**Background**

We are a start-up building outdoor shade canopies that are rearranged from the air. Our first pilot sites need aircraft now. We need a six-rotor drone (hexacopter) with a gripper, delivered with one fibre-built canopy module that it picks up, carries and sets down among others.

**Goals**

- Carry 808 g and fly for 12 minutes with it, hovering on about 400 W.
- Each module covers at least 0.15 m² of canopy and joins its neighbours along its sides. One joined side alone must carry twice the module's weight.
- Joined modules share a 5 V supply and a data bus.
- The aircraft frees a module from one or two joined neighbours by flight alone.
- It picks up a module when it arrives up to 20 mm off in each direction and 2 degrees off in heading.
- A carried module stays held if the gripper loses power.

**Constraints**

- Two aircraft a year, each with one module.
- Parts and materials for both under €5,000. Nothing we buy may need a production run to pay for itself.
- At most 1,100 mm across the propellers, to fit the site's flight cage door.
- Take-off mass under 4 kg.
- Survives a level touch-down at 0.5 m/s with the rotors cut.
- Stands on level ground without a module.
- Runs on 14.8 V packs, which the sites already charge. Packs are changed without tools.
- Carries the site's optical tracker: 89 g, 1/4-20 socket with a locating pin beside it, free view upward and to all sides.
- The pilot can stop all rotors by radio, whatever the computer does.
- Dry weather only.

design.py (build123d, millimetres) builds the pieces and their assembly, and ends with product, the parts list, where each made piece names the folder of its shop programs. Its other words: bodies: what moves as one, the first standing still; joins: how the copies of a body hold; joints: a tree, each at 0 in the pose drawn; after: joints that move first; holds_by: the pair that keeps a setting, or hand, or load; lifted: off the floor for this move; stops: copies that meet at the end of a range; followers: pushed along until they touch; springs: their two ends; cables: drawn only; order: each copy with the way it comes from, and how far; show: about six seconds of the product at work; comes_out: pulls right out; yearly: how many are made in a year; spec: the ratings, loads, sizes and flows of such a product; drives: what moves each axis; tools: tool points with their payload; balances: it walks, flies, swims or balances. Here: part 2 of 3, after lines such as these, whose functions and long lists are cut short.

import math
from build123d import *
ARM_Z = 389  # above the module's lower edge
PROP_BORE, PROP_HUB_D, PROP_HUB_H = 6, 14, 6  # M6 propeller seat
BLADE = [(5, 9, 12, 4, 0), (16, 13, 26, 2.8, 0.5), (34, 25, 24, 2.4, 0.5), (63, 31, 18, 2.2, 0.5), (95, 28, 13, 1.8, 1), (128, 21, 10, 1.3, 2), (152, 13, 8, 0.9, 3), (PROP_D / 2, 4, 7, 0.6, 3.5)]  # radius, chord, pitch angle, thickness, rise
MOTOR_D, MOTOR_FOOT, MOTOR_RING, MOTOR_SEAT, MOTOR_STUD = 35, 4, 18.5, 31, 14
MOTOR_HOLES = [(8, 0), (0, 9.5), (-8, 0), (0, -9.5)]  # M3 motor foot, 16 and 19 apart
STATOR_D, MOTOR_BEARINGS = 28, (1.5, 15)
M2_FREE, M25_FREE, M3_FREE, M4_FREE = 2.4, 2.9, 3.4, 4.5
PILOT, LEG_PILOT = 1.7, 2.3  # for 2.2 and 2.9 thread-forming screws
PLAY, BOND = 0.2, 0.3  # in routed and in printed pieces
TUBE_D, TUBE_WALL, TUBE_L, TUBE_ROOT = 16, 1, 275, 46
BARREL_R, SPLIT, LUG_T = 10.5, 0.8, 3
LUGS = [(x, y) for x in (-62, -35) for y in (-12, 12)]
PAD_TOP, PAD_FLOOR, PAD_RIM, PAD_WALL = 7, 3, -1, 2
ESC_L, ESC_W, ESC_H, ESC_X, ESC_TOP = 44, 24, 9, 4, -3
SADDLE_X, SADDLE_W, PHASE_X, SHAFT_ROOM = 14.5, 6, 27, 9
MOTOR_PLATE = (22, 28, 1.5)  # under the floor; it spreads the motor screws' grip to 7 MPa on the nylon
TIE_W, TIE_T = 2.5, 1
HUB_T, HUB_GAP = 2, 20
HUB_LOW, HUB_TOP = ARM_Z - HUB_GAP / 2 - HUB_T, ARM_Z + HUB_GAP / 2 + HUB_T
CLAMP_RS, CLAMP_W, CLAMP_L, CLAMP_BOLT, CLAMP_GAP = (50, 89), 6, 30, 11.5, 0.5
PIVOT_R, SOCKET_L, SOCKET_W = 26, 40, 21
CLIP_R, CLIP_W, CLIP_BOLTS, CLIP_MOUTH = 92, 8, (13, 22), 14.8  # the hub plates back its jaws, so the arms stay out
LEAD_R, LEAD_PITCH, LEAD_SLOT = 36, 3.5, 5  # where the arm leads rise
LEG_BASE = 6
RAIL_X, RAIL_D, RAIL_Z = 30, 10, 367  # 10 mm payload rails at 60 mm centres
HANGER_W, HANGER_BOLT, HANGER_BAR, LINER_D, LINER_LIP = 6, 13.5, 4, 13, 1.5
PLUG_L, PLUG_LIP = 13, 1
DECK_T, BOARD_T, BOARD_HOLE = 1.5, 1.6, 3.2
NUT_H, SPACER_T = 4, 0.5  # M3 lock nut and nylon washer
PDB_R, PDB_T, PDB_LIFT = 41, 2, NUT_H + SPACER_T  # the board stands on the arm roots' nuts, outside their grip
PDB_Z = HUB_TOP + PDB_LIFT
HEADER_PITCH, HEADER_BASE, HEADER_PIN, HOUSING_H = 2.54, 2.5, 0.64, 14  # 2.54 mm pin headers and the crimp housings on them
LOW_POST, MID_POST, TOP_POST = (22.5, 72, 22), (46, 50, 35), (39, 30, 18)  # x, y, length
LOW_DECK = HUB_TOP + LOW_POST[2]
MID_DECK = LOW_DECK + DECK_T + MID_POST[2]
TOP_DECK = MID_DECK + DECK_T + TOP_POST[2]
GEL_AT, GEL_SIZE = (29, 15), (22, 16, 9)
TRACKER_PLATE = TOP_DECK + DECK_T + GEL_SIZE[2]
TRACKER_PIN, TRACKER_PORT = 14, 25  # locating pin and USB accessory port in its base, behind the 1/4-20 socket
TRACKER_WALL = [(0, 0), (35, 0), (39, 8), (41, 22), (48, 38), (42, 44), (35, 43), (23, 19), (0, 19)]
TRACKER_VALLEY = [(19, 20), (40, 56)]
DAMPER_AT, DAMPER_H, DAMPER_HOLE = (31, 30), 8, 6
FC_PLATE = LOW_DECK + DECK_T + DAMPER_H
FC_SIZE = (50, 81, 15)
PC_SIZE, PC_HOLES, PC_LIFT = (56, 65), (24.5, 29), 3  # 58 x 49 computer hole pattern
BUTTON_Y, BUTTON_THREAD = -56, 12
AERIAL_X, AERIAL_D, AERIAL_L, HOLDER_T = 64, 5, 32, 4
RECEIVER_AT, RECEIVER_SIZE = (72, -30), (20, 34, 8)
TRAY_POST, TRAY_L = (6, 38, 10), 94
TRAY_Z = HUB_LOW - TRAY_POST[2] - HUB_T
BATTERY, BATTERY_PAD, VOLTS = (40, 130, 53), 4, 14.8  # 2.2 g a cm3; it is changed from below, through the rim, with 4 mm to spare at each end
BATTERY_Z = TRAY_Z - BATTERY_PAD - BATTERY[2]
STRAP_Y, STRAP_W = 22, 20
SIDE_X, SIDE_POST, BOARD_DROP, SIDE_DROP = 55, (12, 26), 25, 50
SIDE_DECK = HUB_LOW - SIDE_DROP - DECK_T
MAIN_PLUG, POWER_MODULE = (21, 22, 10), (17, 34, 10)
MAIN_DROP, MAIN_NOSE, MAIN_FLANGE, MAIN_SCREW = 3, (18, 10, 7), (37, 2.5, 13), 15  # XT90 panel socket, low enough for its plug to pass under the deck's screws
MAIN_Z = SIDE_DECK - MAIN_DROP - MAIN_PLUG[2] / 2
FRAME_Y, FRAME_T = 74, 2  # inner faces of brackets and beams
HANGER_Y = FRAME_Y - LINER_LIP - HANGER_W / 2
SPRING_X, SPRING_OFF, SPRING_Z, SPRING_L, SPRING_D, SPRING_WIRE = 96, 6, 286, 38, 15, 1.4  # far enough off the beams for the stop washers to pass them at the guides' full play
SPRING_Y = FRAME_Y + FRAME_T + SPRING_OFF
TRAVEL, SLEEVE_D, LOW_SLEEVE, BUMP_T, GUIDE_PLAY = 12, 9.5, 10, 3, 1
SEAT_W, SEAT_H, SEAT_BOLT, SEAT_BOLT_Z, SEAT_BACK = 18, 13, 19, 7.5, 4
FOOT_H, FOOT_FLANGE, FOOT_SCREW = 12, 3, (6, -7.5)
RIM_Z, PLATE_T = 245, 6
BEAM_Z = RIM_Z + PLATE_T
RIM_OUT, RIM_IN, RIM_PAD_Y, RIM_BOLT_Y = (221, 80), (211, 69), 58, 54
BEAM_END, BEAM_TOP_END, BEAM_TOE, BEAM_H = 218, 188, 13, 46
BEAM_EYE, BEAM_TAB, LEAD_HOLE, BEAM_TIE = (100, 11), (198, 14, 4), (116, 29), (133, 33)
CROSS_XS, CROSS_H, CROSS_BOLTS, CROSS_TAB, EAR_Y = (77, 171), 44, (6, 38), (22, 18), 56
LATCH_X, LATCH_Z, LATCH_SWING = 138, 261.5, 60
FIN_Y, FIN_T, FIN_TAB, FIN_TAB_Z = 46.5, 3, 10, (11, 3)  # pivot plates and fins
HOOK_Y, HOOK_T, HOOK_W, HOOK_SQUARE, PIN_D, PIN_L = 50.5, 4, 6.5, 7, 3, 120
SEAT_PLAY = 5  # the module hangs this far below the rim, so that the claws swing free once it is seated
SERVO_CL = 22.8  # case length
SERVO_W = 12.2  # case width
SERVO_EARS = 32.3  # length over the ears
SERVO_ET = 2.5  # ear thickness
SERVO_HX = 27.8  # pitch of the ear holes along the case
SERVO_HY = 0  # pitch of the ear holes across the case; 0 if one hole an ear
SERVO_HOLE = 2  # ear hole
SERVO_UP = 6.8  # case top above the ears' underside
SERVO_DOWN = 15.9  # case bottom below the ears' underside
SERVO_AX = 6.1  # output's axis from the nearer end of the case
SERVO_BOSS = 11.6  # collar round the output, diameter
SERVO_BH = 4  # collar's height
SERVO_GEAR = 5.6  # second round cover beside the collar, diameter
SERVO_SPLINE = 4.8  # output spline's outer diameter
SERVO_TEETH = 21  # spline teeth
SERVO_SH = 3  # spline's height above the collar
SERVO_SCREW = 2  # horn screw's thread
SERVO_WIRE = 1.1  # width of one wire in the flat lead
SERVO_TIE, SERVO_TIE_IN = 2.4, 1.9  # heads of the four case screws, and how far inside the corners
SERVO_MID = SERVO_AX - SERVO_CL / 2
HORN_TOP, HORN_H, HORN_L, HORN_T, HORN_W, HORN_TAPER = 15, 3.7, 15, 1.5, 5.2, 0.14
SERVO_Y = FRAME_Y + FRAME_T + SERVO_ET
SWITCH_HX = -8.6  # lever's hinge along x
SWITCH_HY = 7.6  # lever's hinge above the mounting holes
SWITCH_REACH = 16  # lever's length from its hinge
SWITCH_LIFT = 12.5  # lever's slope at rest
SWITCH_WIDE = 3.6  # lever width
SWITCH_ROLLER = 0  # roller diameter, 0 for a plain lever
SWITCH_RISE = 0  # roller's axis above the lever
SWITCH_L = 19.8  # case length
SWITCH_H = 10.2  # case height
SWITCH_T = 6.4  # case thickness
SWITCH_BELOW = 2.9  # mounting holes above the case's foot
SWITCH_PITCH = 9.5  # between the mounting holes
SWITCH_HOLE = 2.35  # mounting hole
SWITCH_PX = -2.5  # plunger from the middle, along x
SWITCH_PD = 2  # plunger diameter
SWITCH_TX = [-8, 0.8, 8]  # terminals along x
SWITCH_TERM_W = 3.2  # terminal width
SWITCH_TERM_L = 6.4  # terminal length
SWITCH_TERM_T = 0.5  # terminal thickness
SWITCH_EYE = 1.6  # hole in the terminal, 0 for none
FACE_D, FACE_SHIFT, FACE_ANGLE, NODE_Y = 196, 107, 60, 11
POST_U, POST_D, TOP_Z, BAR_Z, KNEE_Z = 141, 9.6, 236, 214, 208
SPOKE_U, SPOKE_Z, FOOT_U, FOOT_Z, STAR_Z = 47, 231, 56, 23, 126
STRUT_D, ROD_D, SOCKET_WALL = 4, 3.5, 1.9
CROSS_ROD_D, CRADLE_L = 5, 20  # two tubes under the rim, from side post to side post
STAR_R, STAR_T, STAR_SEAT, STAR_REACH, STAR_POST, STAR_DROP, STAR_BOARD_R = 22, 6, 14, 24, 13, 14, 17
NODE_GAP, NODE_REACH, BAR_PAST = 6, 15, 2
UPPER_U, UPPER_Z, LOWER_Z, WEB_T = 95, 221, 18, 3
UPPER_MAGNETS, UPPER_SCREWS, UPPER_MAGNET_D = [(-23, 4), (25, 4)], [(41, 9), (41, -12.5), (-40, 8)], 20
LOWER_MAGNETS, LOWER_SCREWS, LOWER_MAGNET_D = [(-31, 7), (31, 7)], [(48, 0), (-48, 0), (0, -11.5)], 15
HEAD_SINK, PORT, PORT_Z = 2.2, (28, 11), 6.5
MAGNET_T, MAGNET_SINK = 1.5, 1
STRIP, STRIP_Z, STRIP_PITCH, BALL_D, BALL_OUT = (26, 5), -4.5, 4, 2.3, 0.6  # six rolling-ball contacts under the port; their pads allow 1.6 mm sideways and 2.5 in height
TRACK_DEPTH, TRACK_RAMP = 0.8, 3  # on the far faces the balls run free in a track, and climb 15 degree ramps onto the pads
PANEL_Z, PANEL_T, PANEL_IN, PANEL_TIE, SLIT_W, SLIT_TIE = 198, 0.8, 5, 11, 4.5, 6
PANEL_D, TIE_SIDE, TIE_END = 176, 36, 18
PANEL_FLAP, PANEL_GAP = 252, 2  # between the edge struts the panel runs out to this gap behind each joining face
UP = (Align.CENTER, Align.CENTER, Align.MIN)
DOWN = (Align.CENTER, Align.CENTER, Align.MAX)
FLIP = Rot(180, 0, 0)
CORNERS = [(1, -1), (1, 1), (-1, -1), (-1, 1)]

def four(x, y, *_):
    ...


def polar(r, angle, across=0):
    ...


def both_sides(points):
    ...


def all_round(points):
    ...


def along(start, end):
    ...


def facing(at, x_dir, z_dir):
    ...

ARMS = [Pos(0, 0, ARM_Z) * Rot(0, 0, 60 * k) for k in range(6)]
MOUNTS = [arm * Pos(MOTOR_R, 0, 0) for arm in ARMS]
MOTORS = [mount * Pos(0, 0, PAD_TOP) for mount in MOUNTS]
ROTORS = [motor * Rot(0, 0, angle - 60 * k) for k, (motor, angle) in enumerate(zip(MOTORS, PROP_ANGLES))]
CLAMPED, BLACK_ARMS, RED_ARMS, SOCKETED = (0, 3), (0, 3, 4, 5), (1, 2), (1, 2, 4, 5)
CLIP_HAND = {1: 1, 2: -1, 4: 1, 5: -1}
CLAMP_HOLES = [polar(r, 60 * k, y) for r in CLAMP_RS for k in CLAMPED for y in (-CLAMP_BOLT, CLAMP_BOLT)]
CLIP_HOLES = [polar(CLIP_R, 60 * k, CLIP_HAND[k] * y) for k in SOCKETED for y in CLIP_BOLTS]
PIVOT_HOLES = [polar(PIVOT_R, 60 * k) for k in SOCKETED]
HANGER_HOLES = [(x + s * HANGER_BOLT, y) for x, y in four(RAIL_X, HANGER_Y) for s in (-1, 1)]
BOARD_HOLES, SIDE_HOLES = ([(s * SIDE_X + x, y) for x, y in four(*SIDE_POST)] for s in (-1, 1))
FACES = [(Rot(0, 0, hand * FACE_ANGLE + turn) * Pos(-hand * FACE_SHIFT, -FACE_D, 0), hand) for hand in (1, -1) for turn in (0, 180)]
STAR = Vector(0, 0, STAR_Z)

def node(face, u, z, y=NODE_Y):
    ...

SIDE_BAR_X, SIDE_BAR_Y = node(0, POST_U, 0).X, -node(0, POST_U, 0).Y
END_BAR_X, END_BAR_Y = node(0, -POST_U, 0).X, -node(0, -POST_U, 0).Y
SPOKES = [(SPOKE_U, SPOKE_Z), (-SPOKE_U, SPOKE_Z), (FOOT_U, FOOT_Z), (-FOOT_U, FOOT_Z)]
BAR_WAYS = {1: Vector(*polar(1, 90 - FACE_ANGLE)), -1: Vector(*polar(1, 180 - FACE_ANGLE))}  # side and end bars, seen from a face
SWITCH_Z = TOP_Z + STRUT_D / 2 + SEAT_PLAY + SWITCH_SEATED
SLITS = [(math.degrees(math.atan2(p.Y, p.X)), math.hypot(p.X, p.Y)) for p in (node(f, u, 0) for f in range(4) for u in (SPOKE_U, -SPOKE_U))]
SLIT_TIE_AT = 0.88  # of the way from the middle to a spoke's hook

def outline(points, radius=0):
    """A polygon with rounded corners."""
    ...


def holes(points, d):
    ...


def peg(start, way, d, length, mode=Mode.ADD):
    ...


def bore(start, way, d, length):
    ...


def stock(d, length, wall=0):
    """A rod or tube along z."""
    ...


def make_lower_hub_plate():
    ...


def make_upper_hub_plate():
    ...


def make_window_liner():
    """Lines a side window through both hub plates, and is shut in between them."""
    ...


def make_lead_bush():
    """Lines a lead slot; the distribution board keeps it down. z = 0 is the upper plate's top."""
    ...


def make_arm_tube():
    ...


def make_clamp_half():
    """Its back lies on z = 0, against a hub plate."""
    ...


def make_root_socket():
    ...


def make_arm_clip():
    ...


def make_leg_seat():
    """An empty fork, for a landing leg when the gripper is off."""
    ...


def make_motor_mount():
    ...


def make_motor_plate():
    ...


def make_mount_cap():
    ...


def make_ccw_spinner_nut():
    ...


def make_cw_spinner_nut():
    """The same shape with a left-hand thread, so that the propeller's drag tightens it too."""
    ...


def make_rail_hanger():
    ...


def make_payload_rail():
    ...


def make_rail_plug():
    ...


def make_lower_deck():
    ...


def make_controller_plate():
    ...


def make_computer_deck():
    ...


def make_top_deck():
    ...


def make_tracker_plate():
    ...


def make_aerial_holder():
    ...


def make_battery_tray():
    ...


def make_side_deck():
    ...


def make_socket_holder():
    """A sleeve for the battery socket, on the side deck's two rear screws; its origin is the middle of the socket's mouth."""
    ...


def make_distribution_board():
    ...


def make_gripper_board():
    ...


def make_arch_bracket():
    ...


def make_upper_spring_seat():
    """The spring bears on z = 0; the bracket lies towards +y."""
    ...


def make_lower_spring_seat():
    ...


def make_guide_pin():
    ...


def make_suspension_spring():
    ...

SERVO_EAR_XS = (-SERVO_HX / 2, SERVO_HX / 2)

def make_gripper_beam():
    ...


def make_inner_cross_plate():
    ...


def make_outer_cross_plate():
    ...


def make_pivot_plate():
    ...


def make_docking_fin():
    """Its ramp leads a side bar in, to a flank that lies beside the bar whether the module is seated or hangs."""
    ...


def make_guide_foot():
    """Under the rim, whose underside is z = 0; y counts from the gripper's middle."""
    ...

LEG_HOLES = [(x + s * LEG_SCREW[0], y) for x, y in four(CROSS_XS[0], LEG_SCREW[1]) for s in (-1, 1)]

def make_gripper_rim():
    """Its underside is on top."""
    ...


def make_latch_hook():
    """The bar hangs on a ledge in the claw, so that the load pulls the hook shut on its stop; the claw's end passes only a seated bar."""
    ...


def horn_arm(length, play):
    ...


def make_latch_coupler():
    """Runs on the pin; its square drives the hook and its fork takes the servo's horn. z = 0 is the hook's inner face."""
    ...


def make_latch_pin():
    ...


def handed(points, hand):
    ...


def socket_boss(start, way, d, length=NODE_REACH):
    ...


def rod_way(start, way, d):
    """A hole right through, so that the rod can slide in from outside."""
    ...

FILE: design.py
def upper_hook(side, hand):
    """Behind an upper joining plate, at the module's side (1) or end (-1); x and z count from the plate's middle."""
    at = lambda u, z, y=NODE_Y: Vector(u - side * UPPER_U, y, z - UPPER_Z)
    knee, tip, top = at(side * POST_U, KNEE_Z), at(side * SPOKE_U, SPOKE_Z), at(side * POST_U, TOP_Z)
    strut, spoke = (at(side * FOOT_U, FOOT_Z) - knee).normalized(), (at(FACE_SHIFT, STAR_Z, FACE_D) - tip).normalized()
    with BuildPart() as hook:
        with BuildSketch(Plane.XZ.offset(-PLATE_T)):
            add(outline(handed([(48, 17), (-50, 17), (-50, 5), (34, -16), (48, -16)], side), 2))
            add(outline(handed([(35, 12), (-34, 12), (-34, 7), (35, -10)], side), 2), mode=Mode.SUBTRACT)
        extrude(amount=-WEB_T)
        peg(knee - Vector(0, 0, 3), (0, 0, 1), POST_D, RIM_Z - SEAT_PLAY - KNEE_Z + 3)  # the side posts seat on the gripper's rim; the end posts stand no higher, as the rim reaches over a neighbour's
        socket_boss(knee, strut, STRUT_D)
        socket_boss(top, (-side, 0, 0), ROD_D)
        socket_boss(at(side * (SPOKE_U - 4), TOP_Z), (side, 0, 0), ROD_D, 12)
        socket_boss(tip - spoke, spoke, ROD_D)
        for x, z in handed(UPPER_SCREWS, side):
            peg((x, PLATE_T, z), (0, 1, 0), 6, 7.5)
        if side > 0:  # an open cradle, with a shoulder for the cross rod's end
            across = Plane(top, x_dir=(0, 0, 1), z_dir=BAR_WAYS[-1])
            with BuildSketch(across):
                Circle(CROSS_ROD_D / 2 + SOCKET_WALL)
                with Locations((CROSS_ROD_D, 0)):
                    Rectangle(CROSS_ROD_D, 2 * CROSS_ROD_D, mode=Mode.SUBTRACT)
            extrude(amount=CRADLE_L)
            with BuildSketch(across.offset(NODE_GAP)):
                with Locations((CROSS_ROD_D / 2, 0)):
                    SlotCenterToCenter(CROSS_ROD_D, CROSS_ROD_D + BOND)
            extrude(amount=CRADLE_L, mode=Mode.SUBTRACT)
        bore(knee + strut * BAR_PAST, strut, STRUT_D + BOND, NODE_REACH)
        bore(tip + spoke * BAR_PAST, spoke, ROD_D + BOND, NODE_REACH)
        bore(top + Vector(side * 10, 0, 0), (-side, 0, 0), ROD_D + BOND, POST_U)
        for z in (TOP_Z, BAR_Z):
            rod_way(at(side * POST_U, z), BAR_WAYS[side], STRUT_D)
        for x, z in handed(UPPER_SCREWS, side):
            bore((x, PLATE_T, z), (0, 1, 0), PILOT, 6.5)
        if hand < 0:
            mirror(about=Plane.YZ, mode=Mode.REPLACE)
    return hook.part


def lower_hook(hand):
    """Behind a lower joining plate; z counts from the plate's middle."""
    at = lambda u, z, y=NODE_Y: Vector(u, y, z - LOWER_Z)
    rods = [(at(s * FOOT_U, FOOT_Z), way, d) for s in (-1, 1) for way, d in (
        (at(s * POST_U, KNEE_Z) - at(s * FOOT_U, FOOT_Z), STRUT_D), (at(FACE_SHIFT, STAR_Z, FACE_D) - at(s * FOOT_U, FOOT_Z), ROD_D), (BAR_WAYS[s], ROD_D))]
    with BuildPart() as hook:
        with BuildSketch(Plane.XZ.offset(-PLATE_T)):
            add(outline([(0, -8), (44, 4), (FOOT_U + 2, 9), (FOOT_U + 2, -2), (0, -16), (-FOOT_U - 2, -2), (-FOOT_U - 2, 9), (-44, 4)], 2))
            with Locations((0, STRIP_Z)):  # behind the contact strip
                RectangleRounded(STRIP[0] + 1, STRIP[1] + 1, 1, mode=Mode.SUBTRACT)
        extrude(amount=-WEB_T)
        for s in (-1, 1):
            with Locations(at(s * FOOT_U, FOOT_Z)):
                Box(11, 2 * (NODE_Y - PLATE_T), 11)
        for start, way, d in rods:
            socket_boss(start, way, d)
        for x, z in LOWER_SCREWS:
            peg((x, PLATE_T, z), (0, 1, 0), 6, 7.5)
        for start, way, d in rods:
            rod_way(start, way, d)
        for x, z in LOWER_SCREWS:
            bore((x, PLATE_T, z), (0, 1, 0), PILOT, 7.5)
        if hand < 0:
            mirror(about=Plane.YZ, mode=Mode.REPLACE)
    return hook.part


def make_right_side_hook():
    return upper_hook(1, 1)


def make_left_side_hook():
    return upper_hook(1, -1)


def make_right_end_hook():
    return upper_hook(-1, 1)


def make_left_end_hook():
    return upper_hook(-1, -1)


def make_right_foot_hook():
    return lower_hook(1)


def make_left_foot_hook():
    return lower_hook(-1)


def spoke_way(face, kind):
    return (node(face, *SPOKES[kind]) - STAR).normalized()


def make_centre_star():
    ways = [spoke_way(f, kind) for f in range(4) for kind in range(4)]
    with BuildPart() as star:
        Cylinder(STAR_R, STAR_T)
        chamfer(star.edges().filter_by(GeomType.CIRCLE), 1)
        Cylinder(7, 15)
        for way in ways:
            socket_boss(way * 4, way, ROD_D - 0.4, STAR_REACH - 4)
        for x in (-STAR_POST, STAR_POST):
            peg((x, 0, 0), (0, 0, -1), 5.5, STAR_DROP)
            bore((x, 0, -STAR_DROP), (0, 0, 1), PILOT, 9)
        for way in ways:
            bore(way * STAR_SEAT, way, ROD_D + BOND, STAR_R)
    return star.part


def make_module_board():
    with BuildPart() as board:
        with BuildSketch():
            Circle(STAR_BOARD_R)
            holes([(-STAR_POST, 0), (STAR_POST, 0)], M2_FREE)
        extrude(amount=BOARD_T)
    return board.part


SPOKE_LS = [math.floor((node(0, *spoke) - STAR).length - STAR_SEAT - (BAR_PAST if spoke[1] > STAR_Z else NODE_GAP)) for spoke in SPOKES]
STRUT_L = math.floor(math.hypot(POST_U - FOOT_U, KNEE_Z - FOOT_Z) - BAR_PAST - NODE_GAP)
TOP_ROD_L = 2 * (POST_U - NODE_GAP - 1)
CROSS_ROD_L = math.floor(2 * (SIDE_BAR_X - NODE_GAP))
SIDE_BAR_L, END_BAR_L = (round(2 * (half + BAR_PAST)) for half in (SIDE_BAR_Y, END_BAR_X))
SIDE_FOOT_L, END_FOOT_L = (math.floor(2 * (half - NODE_GAP)) for half in (-node(0, FOOT_U, 0).Y, node(0, -FOOT_U, 0).X))


def make_upper_side_spoke():
    return stock(ROD_D, SPOKE_LS[0])


def make_upper_end_spoke():
    return stock(ROD_D, SPOKE_LS[1])


def make_lower_side_spoke():
    return stock(ROD_D, SPOKE_LS[2])


def make_lower_end_spoke():
    return stock(ROD_D, SPOKE_LS[3])


def make_edge_strut():
    return stock(STRUT_D, STRUT_L)


def make_top_rod():
    return stock(ROD_D, TOP_ROD_L)


def make_cross_rod():
    return stock(CROSS_ROD_D, CROSS_ROD_L, TUBE_WALL)


def make_side_bar():
    return stock(STRUT_D, SIDE_BAR_L)


def make_end_bar():
    return stock(STRUT_D, END_BAR_L)


def make_side_foot_rod():
    return stock(ROD_D, SIDE_FOOT_L)


def make_end_foot_rod():
    return stock(ROD_D, END_FOOT_L)


def make_canopy_panel():
    cos, sin = polar(1, 90 - FACE_ANGLE)
    x, y = SIDE_BAR_X - PANEL_IN, END_BAR_Y - PANEL_IN
    crossing = (PANEL_Z - STAR_Z) / (SPOKE_Z - STAR_Z)
    with BuildPart() as panel:
        with BuildSketch():
            add(outline(all_round([(x, (PANEL_D - x * cos) / sin), ((PANEL_D - y * sin) / cos, y)]), 4))
            with Locations(*[frame * Pos(0, PANEL_GAP) for frame, _ in FACES]):
                RectangleRounded(PANEL_FLAP, FACE_D - PANEL_D + 10, 4, align=(Align.CENTER, Align.MIN))
            for angle, reach in SLITS:  # the upper spokes pass through
                with Locations(Rot(0, 0, angle) * Pos(crossing * reach - 6 + 50, 0)):
                    SlotOverall(100, SLIT_W, mode=Mode.SUBTRACT)
                holes([polar(SLIT_TIE_AT * reach, angle, s * SLIT_TIE) for s in (-1, 1)], M3_FREE)
            holes(four(SIDE_BAR_X - PANEL_TIE, TIE_SIDE) + four(TIE_END, END_BAR_Y - PANEL_TIE), M3_FREE)
        extrude(amount=PANEL_T)
    return panel.part


# ---------------------------------------------------------------- bought units


def make_motor_base():
    with BuildPart() as base:
        with BuildSketch():
            Circle(MOTOR_D / 2 - 1)
            with PolarLocations(12, 4, 45):
                SlotOverall(7, 4, rotation=90, mode=Mode.SUBTRACT)
            holes(MOTOR_HOLES, 3)
        extrude(amount=MOTOR_FOOT)
        Cylinder(5.5, MOTOR_BEARINGS[1] + 4, align=UP)
        bore((0, 0, 0), (0, 0, 1), 7.5, MOTOR_SEAT)
        bore((0, 0, 0), (0, 0, 1), 9, MOTOR_BEARINGS[0] + 4)
        bore((0, 0, MOTOR_BEARINGS[1]), (0, 0, 1), 9, 4)
    return base.part


def make_motor_stator():
    with BuildPart() as stator:
        with BuildSketch(Plane.XY.offset(MOTOR_FOOT + 3)):
            Circle(STATOR_D / 2)
            with PolarLocations(STATOR_D / 2, 12, 15):
                Rectangle(12, 1.2, mode=Mode.SUBTRACT)
            Circle(5.5, mode=Mode.SUBTRACT)
        extrude(amount=10)
        with BuildSketch(Plane.XY.offset(MOTOR_FOOT + 1)):
            with PolarLocations(10.3, 12):
                RectangleRounded(5, 3.4, 1)  # twelve coils
        extrude(amount=14)
    return stator.part


def make_motor_bearing():
    return stock(9, 4, 2.45)


def make_motor_magnet_ring():
    with BuildPart() as ring:
        with BuildSketch(Plane.XY.offset(MOTOR_FOOT + 0.5)):
            Circle(MOTOR_D / 2)
            Circle(STATOR_D / 2 + 0.25, mode=Mode.SUBTRACT)
            with PolarLocations(STATOR_D / 2 + 1, 14):
                Rectangle(2.4, 1.2, mode=Mode.SUBTRACT)  # between fourteen magnets
        extrude(amount=MOTOR_RING - MOTOR_FOOT - 0.5)
    return ring.part


def make_motor_bell():
    r = MOTOR_D / 2
    with BuildPart() as bell:
        with BuildSketch(Plane.XZ):
            add(outline([(0, 0.3), (3.5, 0.3), (3.5, 1), (2, 1), (2, 19.5), (5, 19.5), (5, 23), (r - 2.5, 20), (r - 2.5, MOTOR_RING), (r, MOTOR_RING), (r, 21), (9, 26), (8.5, 27), (8.5, MOTOR_SEAT),
                         (PROP_BORE / 2, MOTOR_SEAT), (PROP_BORE / 2, MOTOR_SEAT + MOTOR_STUD - 0.5), (2.5, MOTOR_SEAT + MOTOR_STUD), (0, MOTOR_SEAT + MOTOR_STUD)]))
        revolve(axis=Axis.Z)
        with BuildSketch(Plane.XY.offset(MOTOR_RING)):
            with PolarLocations(12.3, 5):
                SlotOverall(8, 3.6, rotation=90)
        extrude(amount=8, mode=Mode.SUBTRACT)
    return bell.part


def aerofoil(radius, chord, angle, thick, rise):
    plane = Plane((radius, 0, PROP_HUB_H / 2 + rise), x_dir=(0, *polar(1, angle)), z_dir=(1, 0, 0))
    nose, tail = (0.45 * chord, 0), (-0.55 * chord, 0)
    upper = Edge.make_spline([Vector(*p) for p in (nose, (0.36 * chord, 0.42 * thick), (0.1 * chord, 0.65 * thick), (-0.25 * chord, 0.48 * thick), tail)], parameters=[0, 0.12, 0.38, 0.7, 1])
    lower = Edge.make_spline([Vector(*p) for p in (tail, (-0.25 * chord, -0.2 * thick), (0.1 * chord, -0.35 * thick), (0.36 * chord, -0.28 * thick), nose)], parameters=[0, 0.3, 0.62, 0.88, 1])
    return plane * Face(Wire([upper, lower]))


def propeller(hand):
    with BuildPart() as prop:
        blade = loft([aerofoil(*row) for row in BLADE])
        add(blade, rotation=(0, 0, 180))
        Cylinder(PROP_HUB_D / 2, PROP_HUB_H, align=UP)
        bore((0, 0, 0), (0, 0, 1), PROP_BORE + 0.05, PROP_HUB_H)
        if hand < 0:
            mirror(about=Plane.XZ, mode=Mode.REPLACE)
    return prop.part


def make_ccw_propeller():
    return propeller(1)


def make_cw_propeller():
    return propeller(-1)


def case(size, radius):
    """A plain unit with soft edges, standing on z = 0."""
    with BuildPart() as unit:
        Box(*size, align=UP)
        fillet(unit.edges(), radius)
    return unit.part


def band(width, height, radius, strap=TIE_W, head=True):
    """A tie or strap drawn round a bundle of this size, in the xz plane, with its head on top."""
    with BuildPart() as loop:
        with BuildSketch(Plane.XZ):
            RectangleRounded(width + 2 * TIE_T, height + 2 * TIE_T, radius + TIE_T)
            RectangleRounded(width, height, radius, mode=Mode.SUBTRACT)
        extrude(amount=strap / 2, both=True)
        if head:
            with Locations((max(width / 2 - radius - 2, 0), 0, height / 2 + TIE_T / 2)):
                Box(4.5, 4.5, 4, align=UP)
    return loop.part


def make_flight_controller():
    with BuildPart() as unit:
        with BuildSketch():
            add(outline(all_round([(FC_SIZE[0] / 2 - 3, 12), (FC_SIZE[0] / 2, 22), (FC_SIZE[0] / 2, FC_SIZE[1] / 2)]), 4))
        extrude(amount=FC_SIZE[2])
        chamfer(unit.edges().group_by(Axis.Z)[-1], 1.5)
        with Locations((0, 0, FC_SIZE[2])):
            with GridLocations(22, 9, 2, 6):
                Box(11, 4, 8, mode=Mode.SUBTRACT)  # plug sockets
    return unit.part


def make_computer():
    with BuildPart() as unit:
        with BuildSketch():
            RectangleRounded(*PC_SIZE, 3)
            holes(four(*PC_HOLES), 2.7)
        extrude(amount=BOARD_T)
        for x, y, size in ((PC_HOLES[0], 0, (2 * HEADER_PITCH, 20 * HEADER_PITCH, HEADER_BASE)), (0, 26, (14, 14, 7)), (0, -4, (14, 14, 2.5)), (-23, 2, (11, 15, 6)), (-25, -19, (6, 8, 3)), (8, -22, (11, 13, 1.5))):  # header, USB, processor, serial port, supply, radio
            with Locations((x, y, BOARD_T)):
                Box(*size, align=UP)
        with BuildSketch(Plane.XY.offset(BOARD_T + HEADER_BASE)):
            with Locations((PC_HOLES[0], 0)):
                with GridLocations(HEADER_PITCH, HEADER_PITCH, 2, 20):
                    Rectangle(HEADER_PIN, HEADER_PIN)
        extrude(amount=6)
    return unit.part


def make_link_plug():
    with BuildPart() as plug:
        Box(2 * HEADER_PITCH, 4 * HEADER_PITCH, HOUSING_H, align=UP)
        with GridLocations(HEADER_PITCH, HEADER_PITCH, 2, 4):
            Box(HEADER_PIN - 0.02, HEADER_PIN - 0.02, 8, align=UP, mode=Mode.SUBTRACT)
    return plug.part


def make_battery_socket():
    """Its mouth is at y = 0, and faces -y."""
    with BuildPart() as socket:
        with BuildSketch(Plane.XZ):
            RectangleRounded(*MAIN_PLUG[::2], 2)
        extrude(amount=-MAIN_PLUG[1])
        with BuildSketch(Plane.XZ):
            RectangleRounded(*MAIN_FLANGE[::2], 3)
            holes([(-MAIN_SCREW, 0), (MAIN_SCREW, 0)], M2_FREE)
        extrude(amount=-MAIN_FLANGE[1])
        with BuildSketch(Plane.XZ):
            RectangleRounded(*MAIN_NOSE[::2], 1.5)
        extrude(amount=-MAIN_NOSE[1] - 0.5, mode=Mode.SUBTRACT)
    return socket.part


def make_battery_plug():
    with BuildPart() as plug:
        with BuildSketch(Plane.XZ):
            RectangleRounded(*MAIN_PLUG[::2], 2)
        extrude(amount=MAIN_PLUG[1])
        with BuildSketch(Plane.XZ):
            RectangleRounded(MAIN_NOSE[0] + 0.02, MAIN_NOSE[2] + 0.02, 1.5)
        extrude(amount=-MAIN_NOSE[1])
    return plug.part


def creases(part, above):
    """Sharp edges above a height."""
    sides = {}
    for face in part.faces():
        for edge in face.edges():
            sides.setdefault(edge, []).append(face.normal_at(edge @ 0.5))
    return [edge for edge, normals in sides.items() if edge.center().Z > above and normals[0].get_angle(normals[-1]) > 15]


def make_tracker():
    """A flaring cup with three valleys, which leave three prongs."""
    with BuildPart() as unit:
        with BuildSketch(Plane.XZ) as wall:
            add(outline(TRACKER_WALL))
            fillet(wall.vertices().filter_by(lambda v: v.X > 0), 4)
        revolve(axis=Axis.Z)
        for angle in (30, 150, 270):
            with BuildSketch(Plane((0, 0, 0), x_dir=(*polar(1, angle + 90), 0), z_dir=(*polar(1, angle), 0))):
                add(outline(both_sides(TRACKER_VALLEY), 9))
            extrude(amount=60, mode=Mode.SUBTRACT)
        fillet(creases(unit.part, TRACKER_VALLEY[0][1] - 0.1), 3)
        for angle in (90, 210, 330):
            bore((*polar(47, angle), 35), (*polar(-1, angle), 0.2), 6, 3)  # sensor window
        bore((0, 0, 0), (0, 0, 1), 6.35, 8)  # 1/4-20 socket
        peg((0, TRACKER_PIN, 0), (0, 0, -1), 3.2, DECK_T)
        bore((0, 0, 18), (0, 0, 1), 16, 4)  # power key
        with Locations((0, -37, 8)):
            Box(9, 8, 3, mode=Mode.SUBTRACT)  # charging socket, empty in flight
        with Locations((0, TRACKER_PORT, 0)):
            Box(9, 3, 4, align=UP, mode=Mode.SUBTRACT)  # accessory port
    return unit.part


def spool(neck, lip, lip_t, hole, waists):
    """A rubber part along z, with a neck at each (from, to) of waists."""
    with BuildPart() as rubber:
        peg((0, 0, waists[0][0] - lip_t), (0, 0, 1), lip, waists[-1][1] - waists[0][0] + 2 * lip_t)
        for low, high in waists:
            with BuildSketch(Plane.XY.offset(low)):
                Circle(lip)
                Circle(neck / 2, mode=Mode.SUBTRACT)
            extrude(amount=high - low, mode=Mode.SUBTRACT)
        Cylinder(hole / 2, 60, mode=Mode.SUBTRACT)
    return rubber.part


def make_arming_button():
    with BuildPart() as unit:
        Cylinder(9, 14, align=UP)
        fillet(unit.edges().group_by(Axis.Z)[-1], 5)
        peg((0, 0, 0), (0, 0, -1), BUTTON_THREAD, 8)
    return unit.part


def make_aerial():
    with BuildPart() as unit:
        Cylinder(AERIAL_D / 2, AERIAL_L, align=DOWN)
        fillet(unit.edges().group_by(Axis.Z)[0], 1.5)
    return unit.part


SERVO_TIES = [(SERVO_MID + x, y, -SERVO_DOWN) for x, y in four(SERVO_CL / 2 - SERVO_TIE_IN, SERVO_W / 2 - SERVO_TIE_IN)]


def make_servo_case_screws():
    with BuildPart() as heads:
        with Locations(*SERVO_TIES):
            Cylinder(SERVO_TIE / 2, 1.2, align=UP)
            for turn in (0, 90):
                Box(1.5, 0.4, 0.6, rotation=(0, 0, turn), align=UP, mode=Mode.SUBTRACT)
    return heads.part


def make_servo_case():
    mid = SERVO_AX - SERVO_CL / 2
    with BuildPart() as case:
        with Locations((mid, 0, (SERVO_UP - SERVO_DOWN) / 2)):
            Box(SERVO_CL, SERVO_W, SERVO_UP + SERVO_DOWN)
        fillet(case.edges().filter_by(Axis.Z), SERVO_W * 0.05)
        for z in (SERVO_UP - 0.28 * (SERVO_UP + SERVO_DOWN) * 0.5, 0.25 * SERVO_UP - 0.75 * SERVO_DOWN):  # seams between lid, middle and floor
            with BuildSketch(Plane.XY.offset(z)):
                with Locations((mid, 0)):
                    Rectangle(SERVO_CL + 1, SERVO_W + 1)
                    Rectangle(SERVO_CL - 0.5, SERVO_W - 0.5, mode=Mode.SUBTRACT)
            extrude(amount=0.25, mode=Mode.SUBTRACT)
        with BuildSketch():
            with Locations((mid, 0)):
                RectangleRounded(SERVO_EARS, SERVO_W, SERVO_W * 0.08)
                with Locations(*[(x, y) for x in (-SERVO_HX / 2, SERVO_HX / 2) for y in (-SERVO_HY / 2, SERVO_HY / 2)]):
                    Circle(SERVO_HOLE / 2, mode=Mode.SUBTRACT)
        extrude(amount=SERVO_ET)
        with Locations((0, 0, SERVO_UP + SERVO_BH / 2)):
            Cylinder(SERVO_BOSS / 2, SERVO_BH)
        with Locations((-SERVO_BOSS / 2 - SERVO_GEAR * 0.15, 0, SERVO_UP + SERVO_BH / 2)):
            Cylinder(SERVO_GEAR / 2, SERVO_BH)
        with Locations((0, 0, SERVO_UP + SERVO_BH)):
            Hole(SERVO_SPLINE / 2 + 0.2, 2)
        with Locations((SERVO_AX, 0, 4 - SERVO_DOWN)):
            Box(3, 3 * SERVO_WIRE + 0.6, SERVO_WIRE + 0.6, mode=Mode.SUBTRACT)  # where the lead comes out
        with Locations(*SERVO_TIES):
            Cylinder(SERVO_TIE / 2 + 0.1, 1.2, align=UP, mode=Mode.SUBTRACT)
    return case.part


def make_servo_output():
    low, top = SERVO_UP + SERVO_BH - 2, SERVO_UP + SERVO_BH + SERVO_SH
    with BuildPart() as output:
        with Locations((0, 0, (low + top) / 2)):
            Cylinder(SERVO_SPLINE / 2, top - low)
        with Locations((0, 0, top - SERVO_SH / 2 + 0.2)):
            with PolarLocations(SERVO_SPLINE / 2, SERVO_TEETH):
                Box(0.1 * SERVO_SPLINE, 1.3 * SERVO_SPLINE / SERVO_TEETH, SERVO_SH - 0.4, mode=Mode.SUBTRACT)  # between the teeth
        with Locations((0, 0, top)):
            Hole(SERVO_SCREW / 2, SERVO_SH + 1)
    return output.part


def make_servo_horn():
    """Short enough to pass the beam's window; its arm points to -x."""
    with BuildPart() as horn:
        peg((0, 0, HORN_TOP), (0, 0, -1), SERVO_SPLINE + 2.4, HORN_H)
        with BuildSketch(Plane.XY.offset(HORN_TOP)):
            add(outline(horn_arm(HORN_L, 0), 1.2))
            holes([(-x, 0) for x in (7, 10, 13)], 1)
        extrude(amount=-HORN_T)
        bore((0, 0, SERVO_UP + SERVO_BH), (0, 0, 1), SERVO_SPLINE - 0.04, SERVO_SH)  # pushed onto the spline
        peg((0, 0, HORN_TOP), (0, 0, 1), 3.6, 1)  # its screw's head
    return horn.part


def make_switch_case():
    top = SWITCH_H - SWITCH_BELOW
    with BuildPart() as case:
        with Locations((0, top - SWITCH_H / 2, SWITCH_T / 2)):
            Box(SWITCH_L, SWITCH_H, SWITCH_T)
        chamfer(case.edges().filter_by(Axis.Z), 0.4)
        with Locations((-SWITCH_PITCH / 2, 0, SWITCH_T / 2), (SWITCH_PITCH / 2, 0, SWITCH_T / 2)):
            Cylinder(SWITCH_HOLE / 2, SWITCH_T, mode=Mode.SUBTRACT)
        with Locations((SWITCH_PX, top - 1.4, SWITCH_T / 2)):
            Box(SWITCH_PD + 0.9, 2.8, SWITCH_PD + 0.1, mode=Mode.SUBTRACT)  # the plunger's guide
        with Locations((SWITCH_HX, SWITCH_HY, SWITCH_T / 2)):
            Cylinder(0.65, SWITCH_WIDE + 0.2, mode=Mode.SUBTRACT)  # groove for the lever's hinge
        with BuildSketch(Plane.XY.offset(SWITCH_T - 1.2)):
            with Locations((0, top - SWITCH_H / 2)):
                Rectangle(SWITCH_L, SWITCH_H)
                Rectangle(SWITCH_L - 0.4, SWITCH_H - 0.4, mode=Mode.SUBTRACT)
        extrude(amount=0.15, mode=Mode.SUBTRACT)  # joint of case and cover
    return case.part


def make_switch_lever():
    under = (SWITCH_PX - SWITCH_HX) * math.tan(math.radians(SWITCH_LIFT)) + SWITCH_HY  # the lever's height over the plunger
    foot = SWITCH_H - SWITCH_BELOW - 1
    with BuildPart() as lever:
        with Locations(Location((SWITCH_HX, SWITCH_HY, SWITCH_T / 2), (0, 0, SWITCH_LIFT))):
            Cylinder(0.6, SWITCH_WIDE)  # rolled end, the hinge
            with Locations((SWITCH_REACH / 2, 0, 0)):
                Box(SWITCH_REACH, 0.3, SWITCH_WIDE)
            if SWITCH_ROLLER:
                with Locations((SWITCH_REACH, SWITCH_RISE / 2 + 0.3, SWITCH_WIDE / 2 - 0.15), (SWITCH_REACH, SWITCH_RISE / 2 + 0.3, 0.15 - SWITCH_WIDE / 2)):
                    Box(2, SWITCH_RISE + 0.9, 0.3)  # ears
                with Locations((SWITCH_REACH, SWITCH_RISE, 0)):
                    Cylinder(SWITCH_ROLLER / 2, SWITCH_WIDE - 0.6)
                    Cylinder(0.6, SWITCH_WIDE + 0.4)
        with Locations(Location((SWITCH_PX, (under - 0.1 + foot) / 2, SWITCH_T / 2), (90, 0, 0))):
            Cylinder(SWITCH_PD / 2, under - 0.1 - foot)  # the plunger, which follows the lever
    return lever.part


def make_switch_terminals():
    with BuildPart() as tabs:
        with Locations(*[(x, -SWITCH_BELOW - SWITCH_TERM_L / 2, SWITCH_T / 2) for x in SWITCH_TX]):
            Box(SWITCH_TERM_T, SWITCH_TERM_L, SWITCH_TERM_W)
        if SWITCH_EYE:
            with Locations(*[Location((x, -SWITCH_BELOW - SWITCH_TERM_L + 2.2, SWITCH_T / 2), (0, 90, 0)) for x in SWITCH_TX]):
                Cylinder(SWITCH_EYE / 2, 2, mode=Mode.SUBTRACT)
    return tabs.part


def contact_strip(pins):
    """Six poles, flush with a joining face at y = 0."""
    with BuildPart() as unit:
        with Locations((0, PLATE_T / 2, 0)):
            Box(STRIP[0], PLATE_T, STRIP[1])
        for k in range(6):
            x = (k - 2.5) * STRIP_PITCH
            if pins:
                with Locations((x, BALL_D / 2 - BALL_OUT, 0)):
                    Sphere(BALL_D / 2, rotation=(0, 0, 90))
            else:
                with Locations((x - STRIP_PITCH / 2, 0, 0), (x + STRIP_PITCH / 2, 0, 0)):  # beside each flush pad
                    Box(0.8, 0.2, STRIP[1], mode=Mode.SUBTRACT)
    return unit.part


def make_pin_strip():
    return contact_strip(pins=True)


def make_pad_strip():
    return contact_strip(pins=False)


HEADS = {"ISO7380": {2.5: (4.7, 1.4), 3: (5.7, 1.65), 4: (7.6, 2.2), 6.35: (11, 3.3)}, "ISO4762": {2: (3.8, 2), 3: (5.5, 3)}, "TAPPING": {2.2: (4.2, 1.8), 2.9: (5.5, 2.4)}}


def screw(standard, d, length):
    across, high = HEADS[standard][d]
    with BuildPart() as bolt:
        if standard == "ISO4762":
            Cylinder(across / 2, high, align=UP)
        else:
            with BuildSketch(Plane.XZ):
                with BuildLine():
                    Polyline((0.22 * across, high), (0, high), (0, 0), (across / 2, 0), (across / 2, 0.2 * high))
                    RadiusArc((across / 2, 0.2 * high), (0.22 * across, high), -0.6 * across)
                make_face()
            revolve(axis=Axis.Z)
        Cylinder(d / 2, length, align=DOWN)
        with BuildSketch(Plane.XY.offset(high)):
            RegularPolygon(0.33 * d, 6, major_radius=False)
        extrude(amount=-0.6 * high, mode=Mode.SUBTRACT)
    return bolt.part


def hexagon(d, flats, high, collar=0):
    """A nut or a threaded post; a lock nut has a collar."""
    with BuildPart() as nut:
        with BuildSketch():
            RegularPolygon(flats / 2, 6, major_radius=False)
        extrude(amount=high)
        if collar:
            peg((0, 0, high), (0, 0, 1), flats - 0.3, collar)
        bore((0, 0, 0), (0, 0, 1), d, high + collar)
    return nut.part


# ---------------------------------------------------------------- places of the copies


def level(points, z, turn=Rot(0, 0, 0)):
    return [Pos(x, y, z) * turn for x, y in points]


def upright(x, y, z, side, way=1):
    """z of the piece along y, towards the middle (way 1) or away from it; x of the piece along x, towards side."""
    return facing((x, y, z), (side, 0, 0), (0, -way * math.copysign(1, y), 0))


def flat_on(x, y, z, side=1):
    """A plate in an xz plane, with its y upward."""
    return facing((x, y, z), (side, 0, 0), (0, -side, 0))


def plate_between(x, y0, y1, z, side=1):
    return flat_on(x, max(y0, y1) if side > 0 else min(y0, y1), z, side)


LYING = Rot(0, 90, 0)
FRAME_OUT = FRAME_Y + FRAME_T
SIDES = (1, -1)
CLAMPS = [ARMS[k] * Pos(r, 0, 0) * turn * Pos(0, 0, -HUB_GAP / 2) for turn in (Rot(0, 0, 0), FLIP) for k in CLAMPED for r in CLAMP_RS]
CLIPS = {k: ARMS[k] * Pos(CLIP_R, 0, 0) * (Rot(0, 0, 0) if CLIP_HAND[k] > 0 else FLIP) for k in SOCKETED}

SPRINGS = [Pos(x, y, SPRING_Z) * Rot(0, 0, 0 if y < 0 else 180) for x, y in four(SPRING_X, SPRING_Y)]
SEATS = [at * Pos(0, 0, SPRING_L) for at in SPRINGS]
SERVOS = [upright(a * LATCH_X, b * SERVO_Y, LATCH_Z, a) for a, b in CORNERS]
SERVO_EAR_AT = [servo * Pos(SERVO_MID + x, 0, 0) for servo in SERVOS for x in SERVO_EAR_XS]
CROSSES = [[facing((s * (x - PLATE_T / 2), 0, BEAM_Z), (0, s, 0), (s, 0, 0)) for s in SIDES] for x in CROSS_XS]
SWITCHES = [at * Pos(0, SWITCH_Z - BEAM_Z, PLATE_T) * Rot(0, 0, 180) for at in CROSSES[1]]
LEVER_HINGE = Pos(SWITCH_HX, SWITCH_HY, SWITCH_T / 2)
GRIPPER_BOARD = Pos(-SIDE_X, 0, HUB_LOW - BOARD_DROP) * Rot(0, 180, 0)
MAIN_SOCKET = Pos(SIDE_X, 0, MAIN_Z)
LINERS = [Pos(0, 0, ARM_Z) * turn for turn in (FLIP, Rot(0, 0, 180), Rot(0, 0, 0))]  # for the main leads, the gripper's feed and the 5 V lead
MODULE_BOARD = Pos(0, 0, STAR_Z - STAR_DROP) * FLIP
ON_FACE = Rot(90, 0, 0) * Pos(0, 0, -PLATE_T)
UPPER_AT = {s: [frame * Pos(s * UPPER_U, 0, UPPER_Z) for frame, _ in FACES] for s in SIDES}
LOWER_AT = [frame * Pos(0, 0, LOWER_Z) for frame, _ in FACES]
STRIPS = [at * Pos(0, 0, STRIP_Z) for at in LOWER_AT]
PLATES = [(at * ON_FACE, handed(UPPER_MAGNETS, s), handed(UPPER_SCREWS, s), HEAD_SINK) for s in SIDES for at in UPPER_AT[s]]
PLATES += [(at * ON_FACE, LOWER_MAGNETS, LOWER_SCREWS, HEAD_SINK + f % 2 * TRACK_DEPTH) for f, at in enumerate(LOWER_AT)]
MAGNET_Z = PLATE_T - MAGNET_SINK - MAGNET_T
STRUTS = [along(node(f, s * POST_U, KNEE_Z), node(f, s * FOOT_U, FOOT_Z)) * Pos(0, 0, BAR_PAST) for f in range(4) for s in SIDES]
PANEL_TIE_SIZE = (PANEL_TIE + STRUT_D / 2 - TIE_T / 2, BAR_Z + STRUT_D / 2 - PANEL_Z)
PANEL_TIES = [Rot(0, 0, turn) * Pos(reach + (STRUT_D - PANEL_TIE_SIZE[0]) / 2, s * apart, PANEL_Z + PANEL_TIE_SIZE[1] / 2) * Rot(0, 0, 180)
              for turn, reach, apart in ((0, SIDE_BAR_X, TIE_SIDE), (180, SIDE_BAR_X, TIE_SIDE), (-90, END_BAR_Y, TIE_END), (90, END_BAR_Y, TIE_END)) for s in SIDES]
BEAM_TIE_SIZE = (FRAME_T + 2, BEAM_H - BEAM_TIE[1] - 0.2)
DECK_TOPS = [z + DECK_T for z in (LOW_DECK, MID_DECK, TOP_DECK)]
PC_Z = DECK_TOPS[1] + PC_LIFT

if __name__ == "__main__":
    mount, cap, socket, clip, bell = make_motor_mount(), make_mount_cap(), make_root_socket(), make_arm_clip(), make_motor_bell()
    m3x6, m3x8, m3x12, m3x30, m3x35 = (screw("ISO7380", 3, length) for length in (6, 8, 12, 30, 35))
    m2x10, tapping, lock_nut = screw("ISO4762", 2, 10), screw("TAPPING", 2.2, 9.5), hexagon(3, 5.5, 2.4, NUT_H - 2.4)

    def at_all(places, piece):
        return [place * piece for place in places]

    def spokes(kind):
        return [along(STAR, node(f, *SPOKES[kind])) * Pos(0, 0, STAR_SEAT) for f in range(4)]

    assembly = Compound(children=[
        Pos(0, 0, HUB_LOW) * make_lower_hub_plate(),  # Lower hub plate-1
        Pos(0, 0, HUB_TOP - HUB_T) * make_upper_hub_plate(),  # Upper hub plate-1
        *at_all([arm * Pos(TUBE_ROOT, 0, 0) * LYING for arm in ARMS], make_arm_tube()),  # Arm tube
        *at_all(CLAMPS, make_clamp_half()),  # Clamp half
        *at_all([ARMS[k] * Pos(PIVOT_R, 0, 0) for k in SOCKETED[:2]], socket),  # Red root socket
        *at_all([ARMS[k] * Pos(PIVOT_R, 0, 0) for k in SOCKETED[2:]], socket),  # Root socket
        *at_all([CLIPS[k] for k in SOCKETED[:2]], clip),  # Red arm clip
        *at_all([CLIPS[k] for k in SOCKETED[2:]], clip),  # Arm clip
        *at_all([ARMS[k] * Pos(CLAMP_RS[1], 0, HUB_LOW - ARM_Z) for k in CLAMPED], make_leg_seat()),  # Leg seat
        *at_all(level(CLAMP_HOLES[:4] + CLIP_HOLES, HUB_LOW, FLIP), m3x30),  # Hub screw
        *at_all(level(CLAMP_HOLES[4:], HUB_LOW - LEG_BASE, FLIP) + level(PIVOT_HOLES, HUB_LOW, FLIP), m3x35),  # Long hub screw
        *at_all(level(CLAMP_HOLES + CLIP_HOLES + PIVOT_HOLES, HUB_TOP), lock_nut),  # Hub nut
        *at_all(LINERS, make_window_liner()),  # Window liner
        *at_all([arm * Pos(LEAD_R, 0, HUB_TOP - ARM_Z) for arm in ARMS], make_lead_bush()),  # Lead bush
        *at_all([MOUNTS[k] for k in BLACK_ARMS], mount),  # Motor mount
        *at_all([MOUNTS[k] for k in RED_ARMS], mount),  # Red motor mount
        *at_all([MOUNTS[k] for k in BLACK_ARMS], cap),  # Mount cap
        *at_all([MOUNTS[k] for k in RED_ARMS], cap),  # Red mount cap
        *at_all([at * place for at in MOUNTS for place in level(LUGS, -SPLIT / 2 - LUG_T, FLIP)], tapping),  # Cap screw
        *at_all(MOTORS, make_motor_base()),  # Motor base
        *at_all(MOTORS, make_motor_stator()),  # Motor stator
        *at_all([at * Pos(0, 0, z) for at in MOTORS for z in MOTOR_BEARINGS], make_motor_bearing()),  # Motor bearing
        *at_all(ROTORS, make_motor_magnet_ring()),  # Motor magnet ring
        *at_all(ROTORS[::2], bell),  # CCW motor bell
        *at_all(ROTORS[1::2], bell),  # CW motor bell
        *at_all([at * Pos(0, 0, -PAD_FLOOR - MOTOR_PLATE[2]) for at in MOTORS], make_motor_plate()),  # Motor plate
        *at_all([at * place for at in MOTORS for place in level(MOTOR_HOLES, -PAD_FLOOR - MOTOR_PLATE[2], FLIP)], m3x8),  # Motor screw
        *at_all([at * Pos(0, 0, MOTOR_SEAT) for at in ROTORS[::2]], make_ccw_propeller()),  # CCW propeller
        *at_all([at * Pos(0, 0, MOTOR_SEAT) for at in ROTORS[1::2]], make_cw_propeller()),  # CW propeller
        *at_all([at * Pos(0, 0, MOTOR_SEAT + PROP_HUB_H) for at in ROTORS[::2]], make_ccw_spinner_nut()),  # CCW spinner nut
        *at_all([at * Pos(0, 0, MOTOR_SEAT + PROP_HUB_H) for at in ROTORS[1::2]], make_cw_spinner_nut()),  # CW spinner nut
        *at_all([at * Pos(ESC_X, 0, ESC_TOP - ESC_H) for at in MOUNTS], case((ESC_L, ESC_W, ESC_H), 1.5)),  # Speed controller
        *at_all([at * Pos(x, 0, (ESC_TOP - ESC_H) / 2) * Rot(0, 0, 90) * Rot(0, 180, 0) for at in MOUNTS for x in (-SADDLE_X, SADDLE_X)], band(ESC_W, ESC_H - ESC_TOP, 0.1)),  # Controller tie
        *at_all(level(PIVOT_HOLES, HUB_TOP + NUT_H), stock(7, SPACER_T, 1.9)),  # Board spacer
        Pos(0, 0, PDB_Z) * make_distribution_board(),  # Distribution board-1
        *at_all(level(PIVOT_HOLES, PDB_Z + PDB_T), lock_nut),  # Board nut
        *at_all(level(four(*LOW_POST), HUB_TOP), hexagon(3, 5.5, LOW_POST[2])),  # Low post
        *at_all(level(four(*MID_POST), DECK_TOPS[0]), hexagon(3, 5.5, MID_POST[2])),  # Middle post
        *at_all(level(four(*TOP_POST), DECK_TOPS[1]), hexagon(3, 5.5, TOP_POST[2])),  # Top post
        *at_all(level(four(*LOW_POST), HUB_TOP - HUB_T, FLIP) + level(four(*MID_POST), LOW_DECK, FLIP) + level(four(*TOP_POST), MID_DECK, FLIP), m3x8),  # Post screw
        *at_all(level(four(*LOW_POST), DECK_TOPS[0]) + level(four(*TOP_POST), DECK_TOPS[2]) + level(four(*MID_POST)[1:], DECK_TOPS[1]), m3x8),  # Deck screw
        Pos(0, 0, LOW_DECK) * make_lower_deck(),  # Lower deck-1
        *at_all(level(four(*DAMPER_AT), DECK_TOPS[0]), spool(DAMPER_HOLE, 9, 1.5, 3, [(-DECK_T, 0), (DAMPER_H, DAMPER_H + DECK_T)])),  # Rubber damper
        Pos(0, 0, FC_PLATE) * make_controller_plate(),  # Controller plate-1
        Pos(0, 0, FC_PLATE + DECK_T) * make_flight_controller(),  # Flight controller-1
        Pos(*RECEIVER_AT, LOW_DECK - RECEIVER_SIZE[2]) * case(RECEIVER_SIZE, 1),  # Radio receiver-1
        Pos(0, 0, MID_DECK) * make_computer_deck(),  # Computer deck-1
        *at_all(level(four(*PC_HOLES), DECK_TOPS[1]), stock(5, PC_LIFT, 1.15)),  # Computer spacer
        Pos(0, 0, PC_Z) * make_computer(),  # Computer-1
        Pos(PC_HOLES[0], 0, PC_Z + BOARD_T + HEADER_BASE) * make_link_plug(),  # Link plug-1
        *at_all(level(four(*PC_HOLES), PC_Z + BOARD_T), screw("ISO7380", 2.5, 10)),  # Computer screw
        *at_all(level(four(*PC_HOLES), MID_DECK, FLIP), hexagon(2.5, 5, 2, 0.75)),  # Computer nut
        Pos(0, BUTTON_Y, DECK_TOPS[1]) * make_arming_button(),  # Arming button-1
        Pos(0, BUTTON_Y, MID_DECK) * FLIP * hexagon(BUTTON_THREAD, 15, 2.5),  # Button nut-1
        Pos(MID_POST[0], -MID_POST[1], DECK_TOPS[1]) * make_aerial_holder(),  # Aerial holder-1
        Pos(MID_POST[0], -MID_POST[1], DECK_TOPS[1] + HOLDER_T) * m3x12,  # Holder screw-1
        Pos(AERIAL_X, -MID_POST[1], DECK_TOPS[1] + 8) * make_aerial(),  # Aerial-1
        Pos(0, 0, TOP_DECK) * make_top_deck(),  # Top deck-1
        *at_all(level(four(*GEL_AT), DECK_TOPS[2]), case(GEL_SIZE, 2)),  # Gel pad
        Pos(0, 0, TRACKER_PLATE) * make_tracker_plate(),  # Tracker plate-1
        Pos(0, 0, TRACKER_PLATE + DECK_T) * make_tracker(),  # Tracker-1
        Pos(0, 0, TRACKER_PLATE) * FLIP * screw("ISO7380", 6.35, 8),  # Tracker screw-1
        *at_all(level(four(*TRAY_POST), TRAY_Z + HUB_T), hexagon(3, 5.5, TRAY_POST[2])),  # Tray post
        *at_all(level(BOARD_HOLES, HUB_LOW - BOARD_DROP), hexagon(3, 5.5, BOARD_DROP)),  # Board post
        *at_all(level(SIDE_HOLES, HUB_LOW - SIDE_DROP), hexagon(3, 5.5, SIDE_DROP)),  # Side post
        *at_all(level(BOARD_HOLES + SIDE_HOLES, HUB_LOW + HUB_T) + level(BOARD_HOLES, HUB_LOW - BOARD_DROP - BOARD_T, FLIP) + level(SIDE_HOLES[::2], SIDE_DECK, FLIP), m3x8),  # Hanging screw
        *at_all(level(four(*TRAY_POST), HUB_LOW + HUB_T) + level(four(*TRAY_POST), TRAY_Z, FLIP), m3x6),  # Tray screw
        Pos(0, 0, TRAY_Z) * make_battery_tray(),  # Battery tray-1
        Pos(0, 0, TRAY_Z - BATTERY_PAD) * case((30, TRAY_L - 4, BATTERY_PAD), 0.3),  # Battery pad-1
        Pos(0, 0, BATTERY_Z) * case(BATTERY, 3),  # Battery-1
        *at_all(level([(0, -STRAP_Y), (0, STRAP_Y)], (BATTERY_Z + TRAY_Z + HUB_T) / 2), band(BATTERY[0], TRAY_Z + HUB_T - BATTERY_Z, 0.1, STRAP_W, head=False)),  # Battery strap
        GRIPPER_BOARD * make_gripper_board(),  # Gripper board-1
        Pos(SIDE_X, 0, SIDE_DECK) * make_side_deck(),  # Side deck-1
        Pos(SIDE_X, 0, SIDE_DECK + DECK_T) * case(POWER_MODULE, 2),  # Power module-1
        MAIN_SOCKET * make_socket_holder(),  # Socket holder-1
        *at_all(level(SIDE_HOLES[1::2], SIDE_DECK - MAIN_DROP + PLAY, FLIP), m3x12),  # Socket holder screw
        MAIN_SOCKET * make_battery_socket(),  # Battery socket-1
        *at_all([MAIN_SOCKET * Pos(s * MAIN_SCREW, 0, 0) * Rot(90, 0, 0) for s in SIDES], tapping),  # Socket screw
        MAIN_SOCKET * make_battery_plug(),  # Battery plug-1
        *at_all(level(four(RAIL_X, HANGER_Y), RAIL_Z), make_rail_hanger()),  # Rail hanger
        *at_all(level(four(RAIL_X, HANGER_Y), RAIL_Z, Rot(90, 0, 0)), spool(LINER_D, 16, LINER_LIP, RAIL_D, [(-HANGER_W / 2, HANGER_W / 2)])),  # Hanger liner
        *at_all(level(HANGER_HOLES, HUB_LOW + HUB_T), m3x12),  # Hanger screw
        *at_all(level(HANGER_HOLES, HUB_LOW - HANGER_BAR, FLIP * Rot(0, 0, 90)), lock_nut),  # Hanger nut
        *at_all([upright(s * RAIL_X, PLUG_LIP - FRAME_Y, RAIL_Z, 1) for s in SIDES], make_payload_rail()),  # Payload rail
        *at_all([upright(x, y, RAIL_Z, 1) for x, y in four(RAIL_X, FRAME_Y)], make_rail_plug()),  # Rail plug
        *at_all([upright(x, y, RAIL_Z, 1, -1) for x, y in four(RAIL_X, FRAME_OUT)], screw("ISO7380", 4, 10)),  # Rail screw
        *at_all([flat_on(0, -s * FRAME_Y, RAIL_Z, s) for s in SIDES], make_arch_bracket()),  # Arch bracket
        *at_all(SEATS, make_upper_spring_seat()),  # Upper spring seat
        *at_all([at * Pos(x, SPRING_OFF, SEAT_BOLT_Z) * Rot(90, 0, 0) for at in SEATS for x in (-SEAT_BOLT, SEAT_BOLT)], m3x12),  # Seat screw
        *at_all([at * Pos(x, SPRING_OFF + FRAME_T + SEAT_BACK, SEAT_BOLT_Z) * Rot(-90, 0, 0) for at in SEATS for x in (-SEAT_BOLT, SEAT_BOLT)], lock_nut),  # Seat nut
        *at_all([at * Pos(0, 0, -FOOT_H) for at in SPRINGS], make_guide_pin()),  # Guide pin
        *at_all([at * Pos(0, 0, SEAT_H) for at in SEATS], screw("ISO4762", 3, 10)),  # Guide screw
        *at_all([at * Pos(0, 0, -FOOT_H - 0.8) for at in SPRINGS], stock(9, 0.8, 2.9)),  # Stop washer
        *at_all([at * Pos(0, 0, -FOOT_H - 0.8) * FLIP for at in SPRINGS], m3x6),  # Stop screw
        *at_all(SPRINGS, make_suspension_spring()),  # Suspension spring
        *at_all(SPRINGS, make_lower_spring_seat()),  # Lower spring seat
        *at_all([at * Pos(0, 0, LOW_SLEEVE) for at in SPRINGS], stock(10, BUMP_T, 1.8)),  # Bump ring
        *at_all([at * Pos(s * FOOT_SCREW[0], SPRING_OFF + FRAME_T, FOOT_SCREW[1]) * Rot(-90, 0, 0) for at in SPRINGS for s in SIDES], tapping),  # Foot screw
        *at_all([flat_on(0, -s * FRAME_Y, BEAM_Z, s) for s in SIDES], make_gripper_beam()),  # Gripper beam
        *at_all(CROSSES[0], make_inner_cross_plate()),  # Inner cross plate
        *at_all(CROSSES[1], make_outer_cross_plate()),  # Outer cross plate
        *at_all([upright(s * x, b * FRAME_OUT, BEAM_Z + z, 1, -1) for b in (-1, 1) for s in SIDES for x in CROSS_XS for z in CROSS_BOLTS], m3x8),  # Beam screw
        Pos(0, 0, BEAM_Z) * FLIP * make_gripper_rim(),  # Gripper rim-1
        *at_all(level(four(CROSS_XS[0], RIM_BOLT_Y), RIM_Z, FLIP), m3x12),  # Rim screw
        *at_all([Pos(a * CROSS_XS[0], 0, RIM_Z) * Rot(0, 0, 90 - 90 * b) for a, b in CORNERS], make_guide_foot()),  # Guide foot
        *at_all(level(LEG_HOLES, BEAM_Z), screw("TAPPING", 2.9, 13)),  # Guide foot screw
        *at_all([plate_between(s * LATCH_X, -FIN_T / 2, FIN_T / 2, LATCH_Z, s) for s in SIDES], make_docking_fin()),  # Docking fin
        *at_all([plate_between(a * LATCH_X, b * FIN_Y, b * (FIN_Y + FIN_T), LATCH_Z, a) for a, b in CORNERS], make_pivot_plate()),  # Pivot plate
        *at_all([upright(s * LATCH_X, -PIN_L / 2, LATCH_Z, 1) for s in SIDES], make_latch_pin()),  # Latch pin
        *at_all([plate_between(a * LATCH_X, b * HOOK_Y, b * (HOOK_Y + HOOK_T), LATCH_Z, a) for a, b in CORNERS], make_latch_hook()),  # Latch hook
        *at_all([upright(a * LATCH_X, b * HOOK_Y, LATCH_Z, a, -1) for a, b in CORNERS], make_latch_coupler()),  # Latch coupler
        *at_all(SERVOS, make_servo_case()),  # Servo case
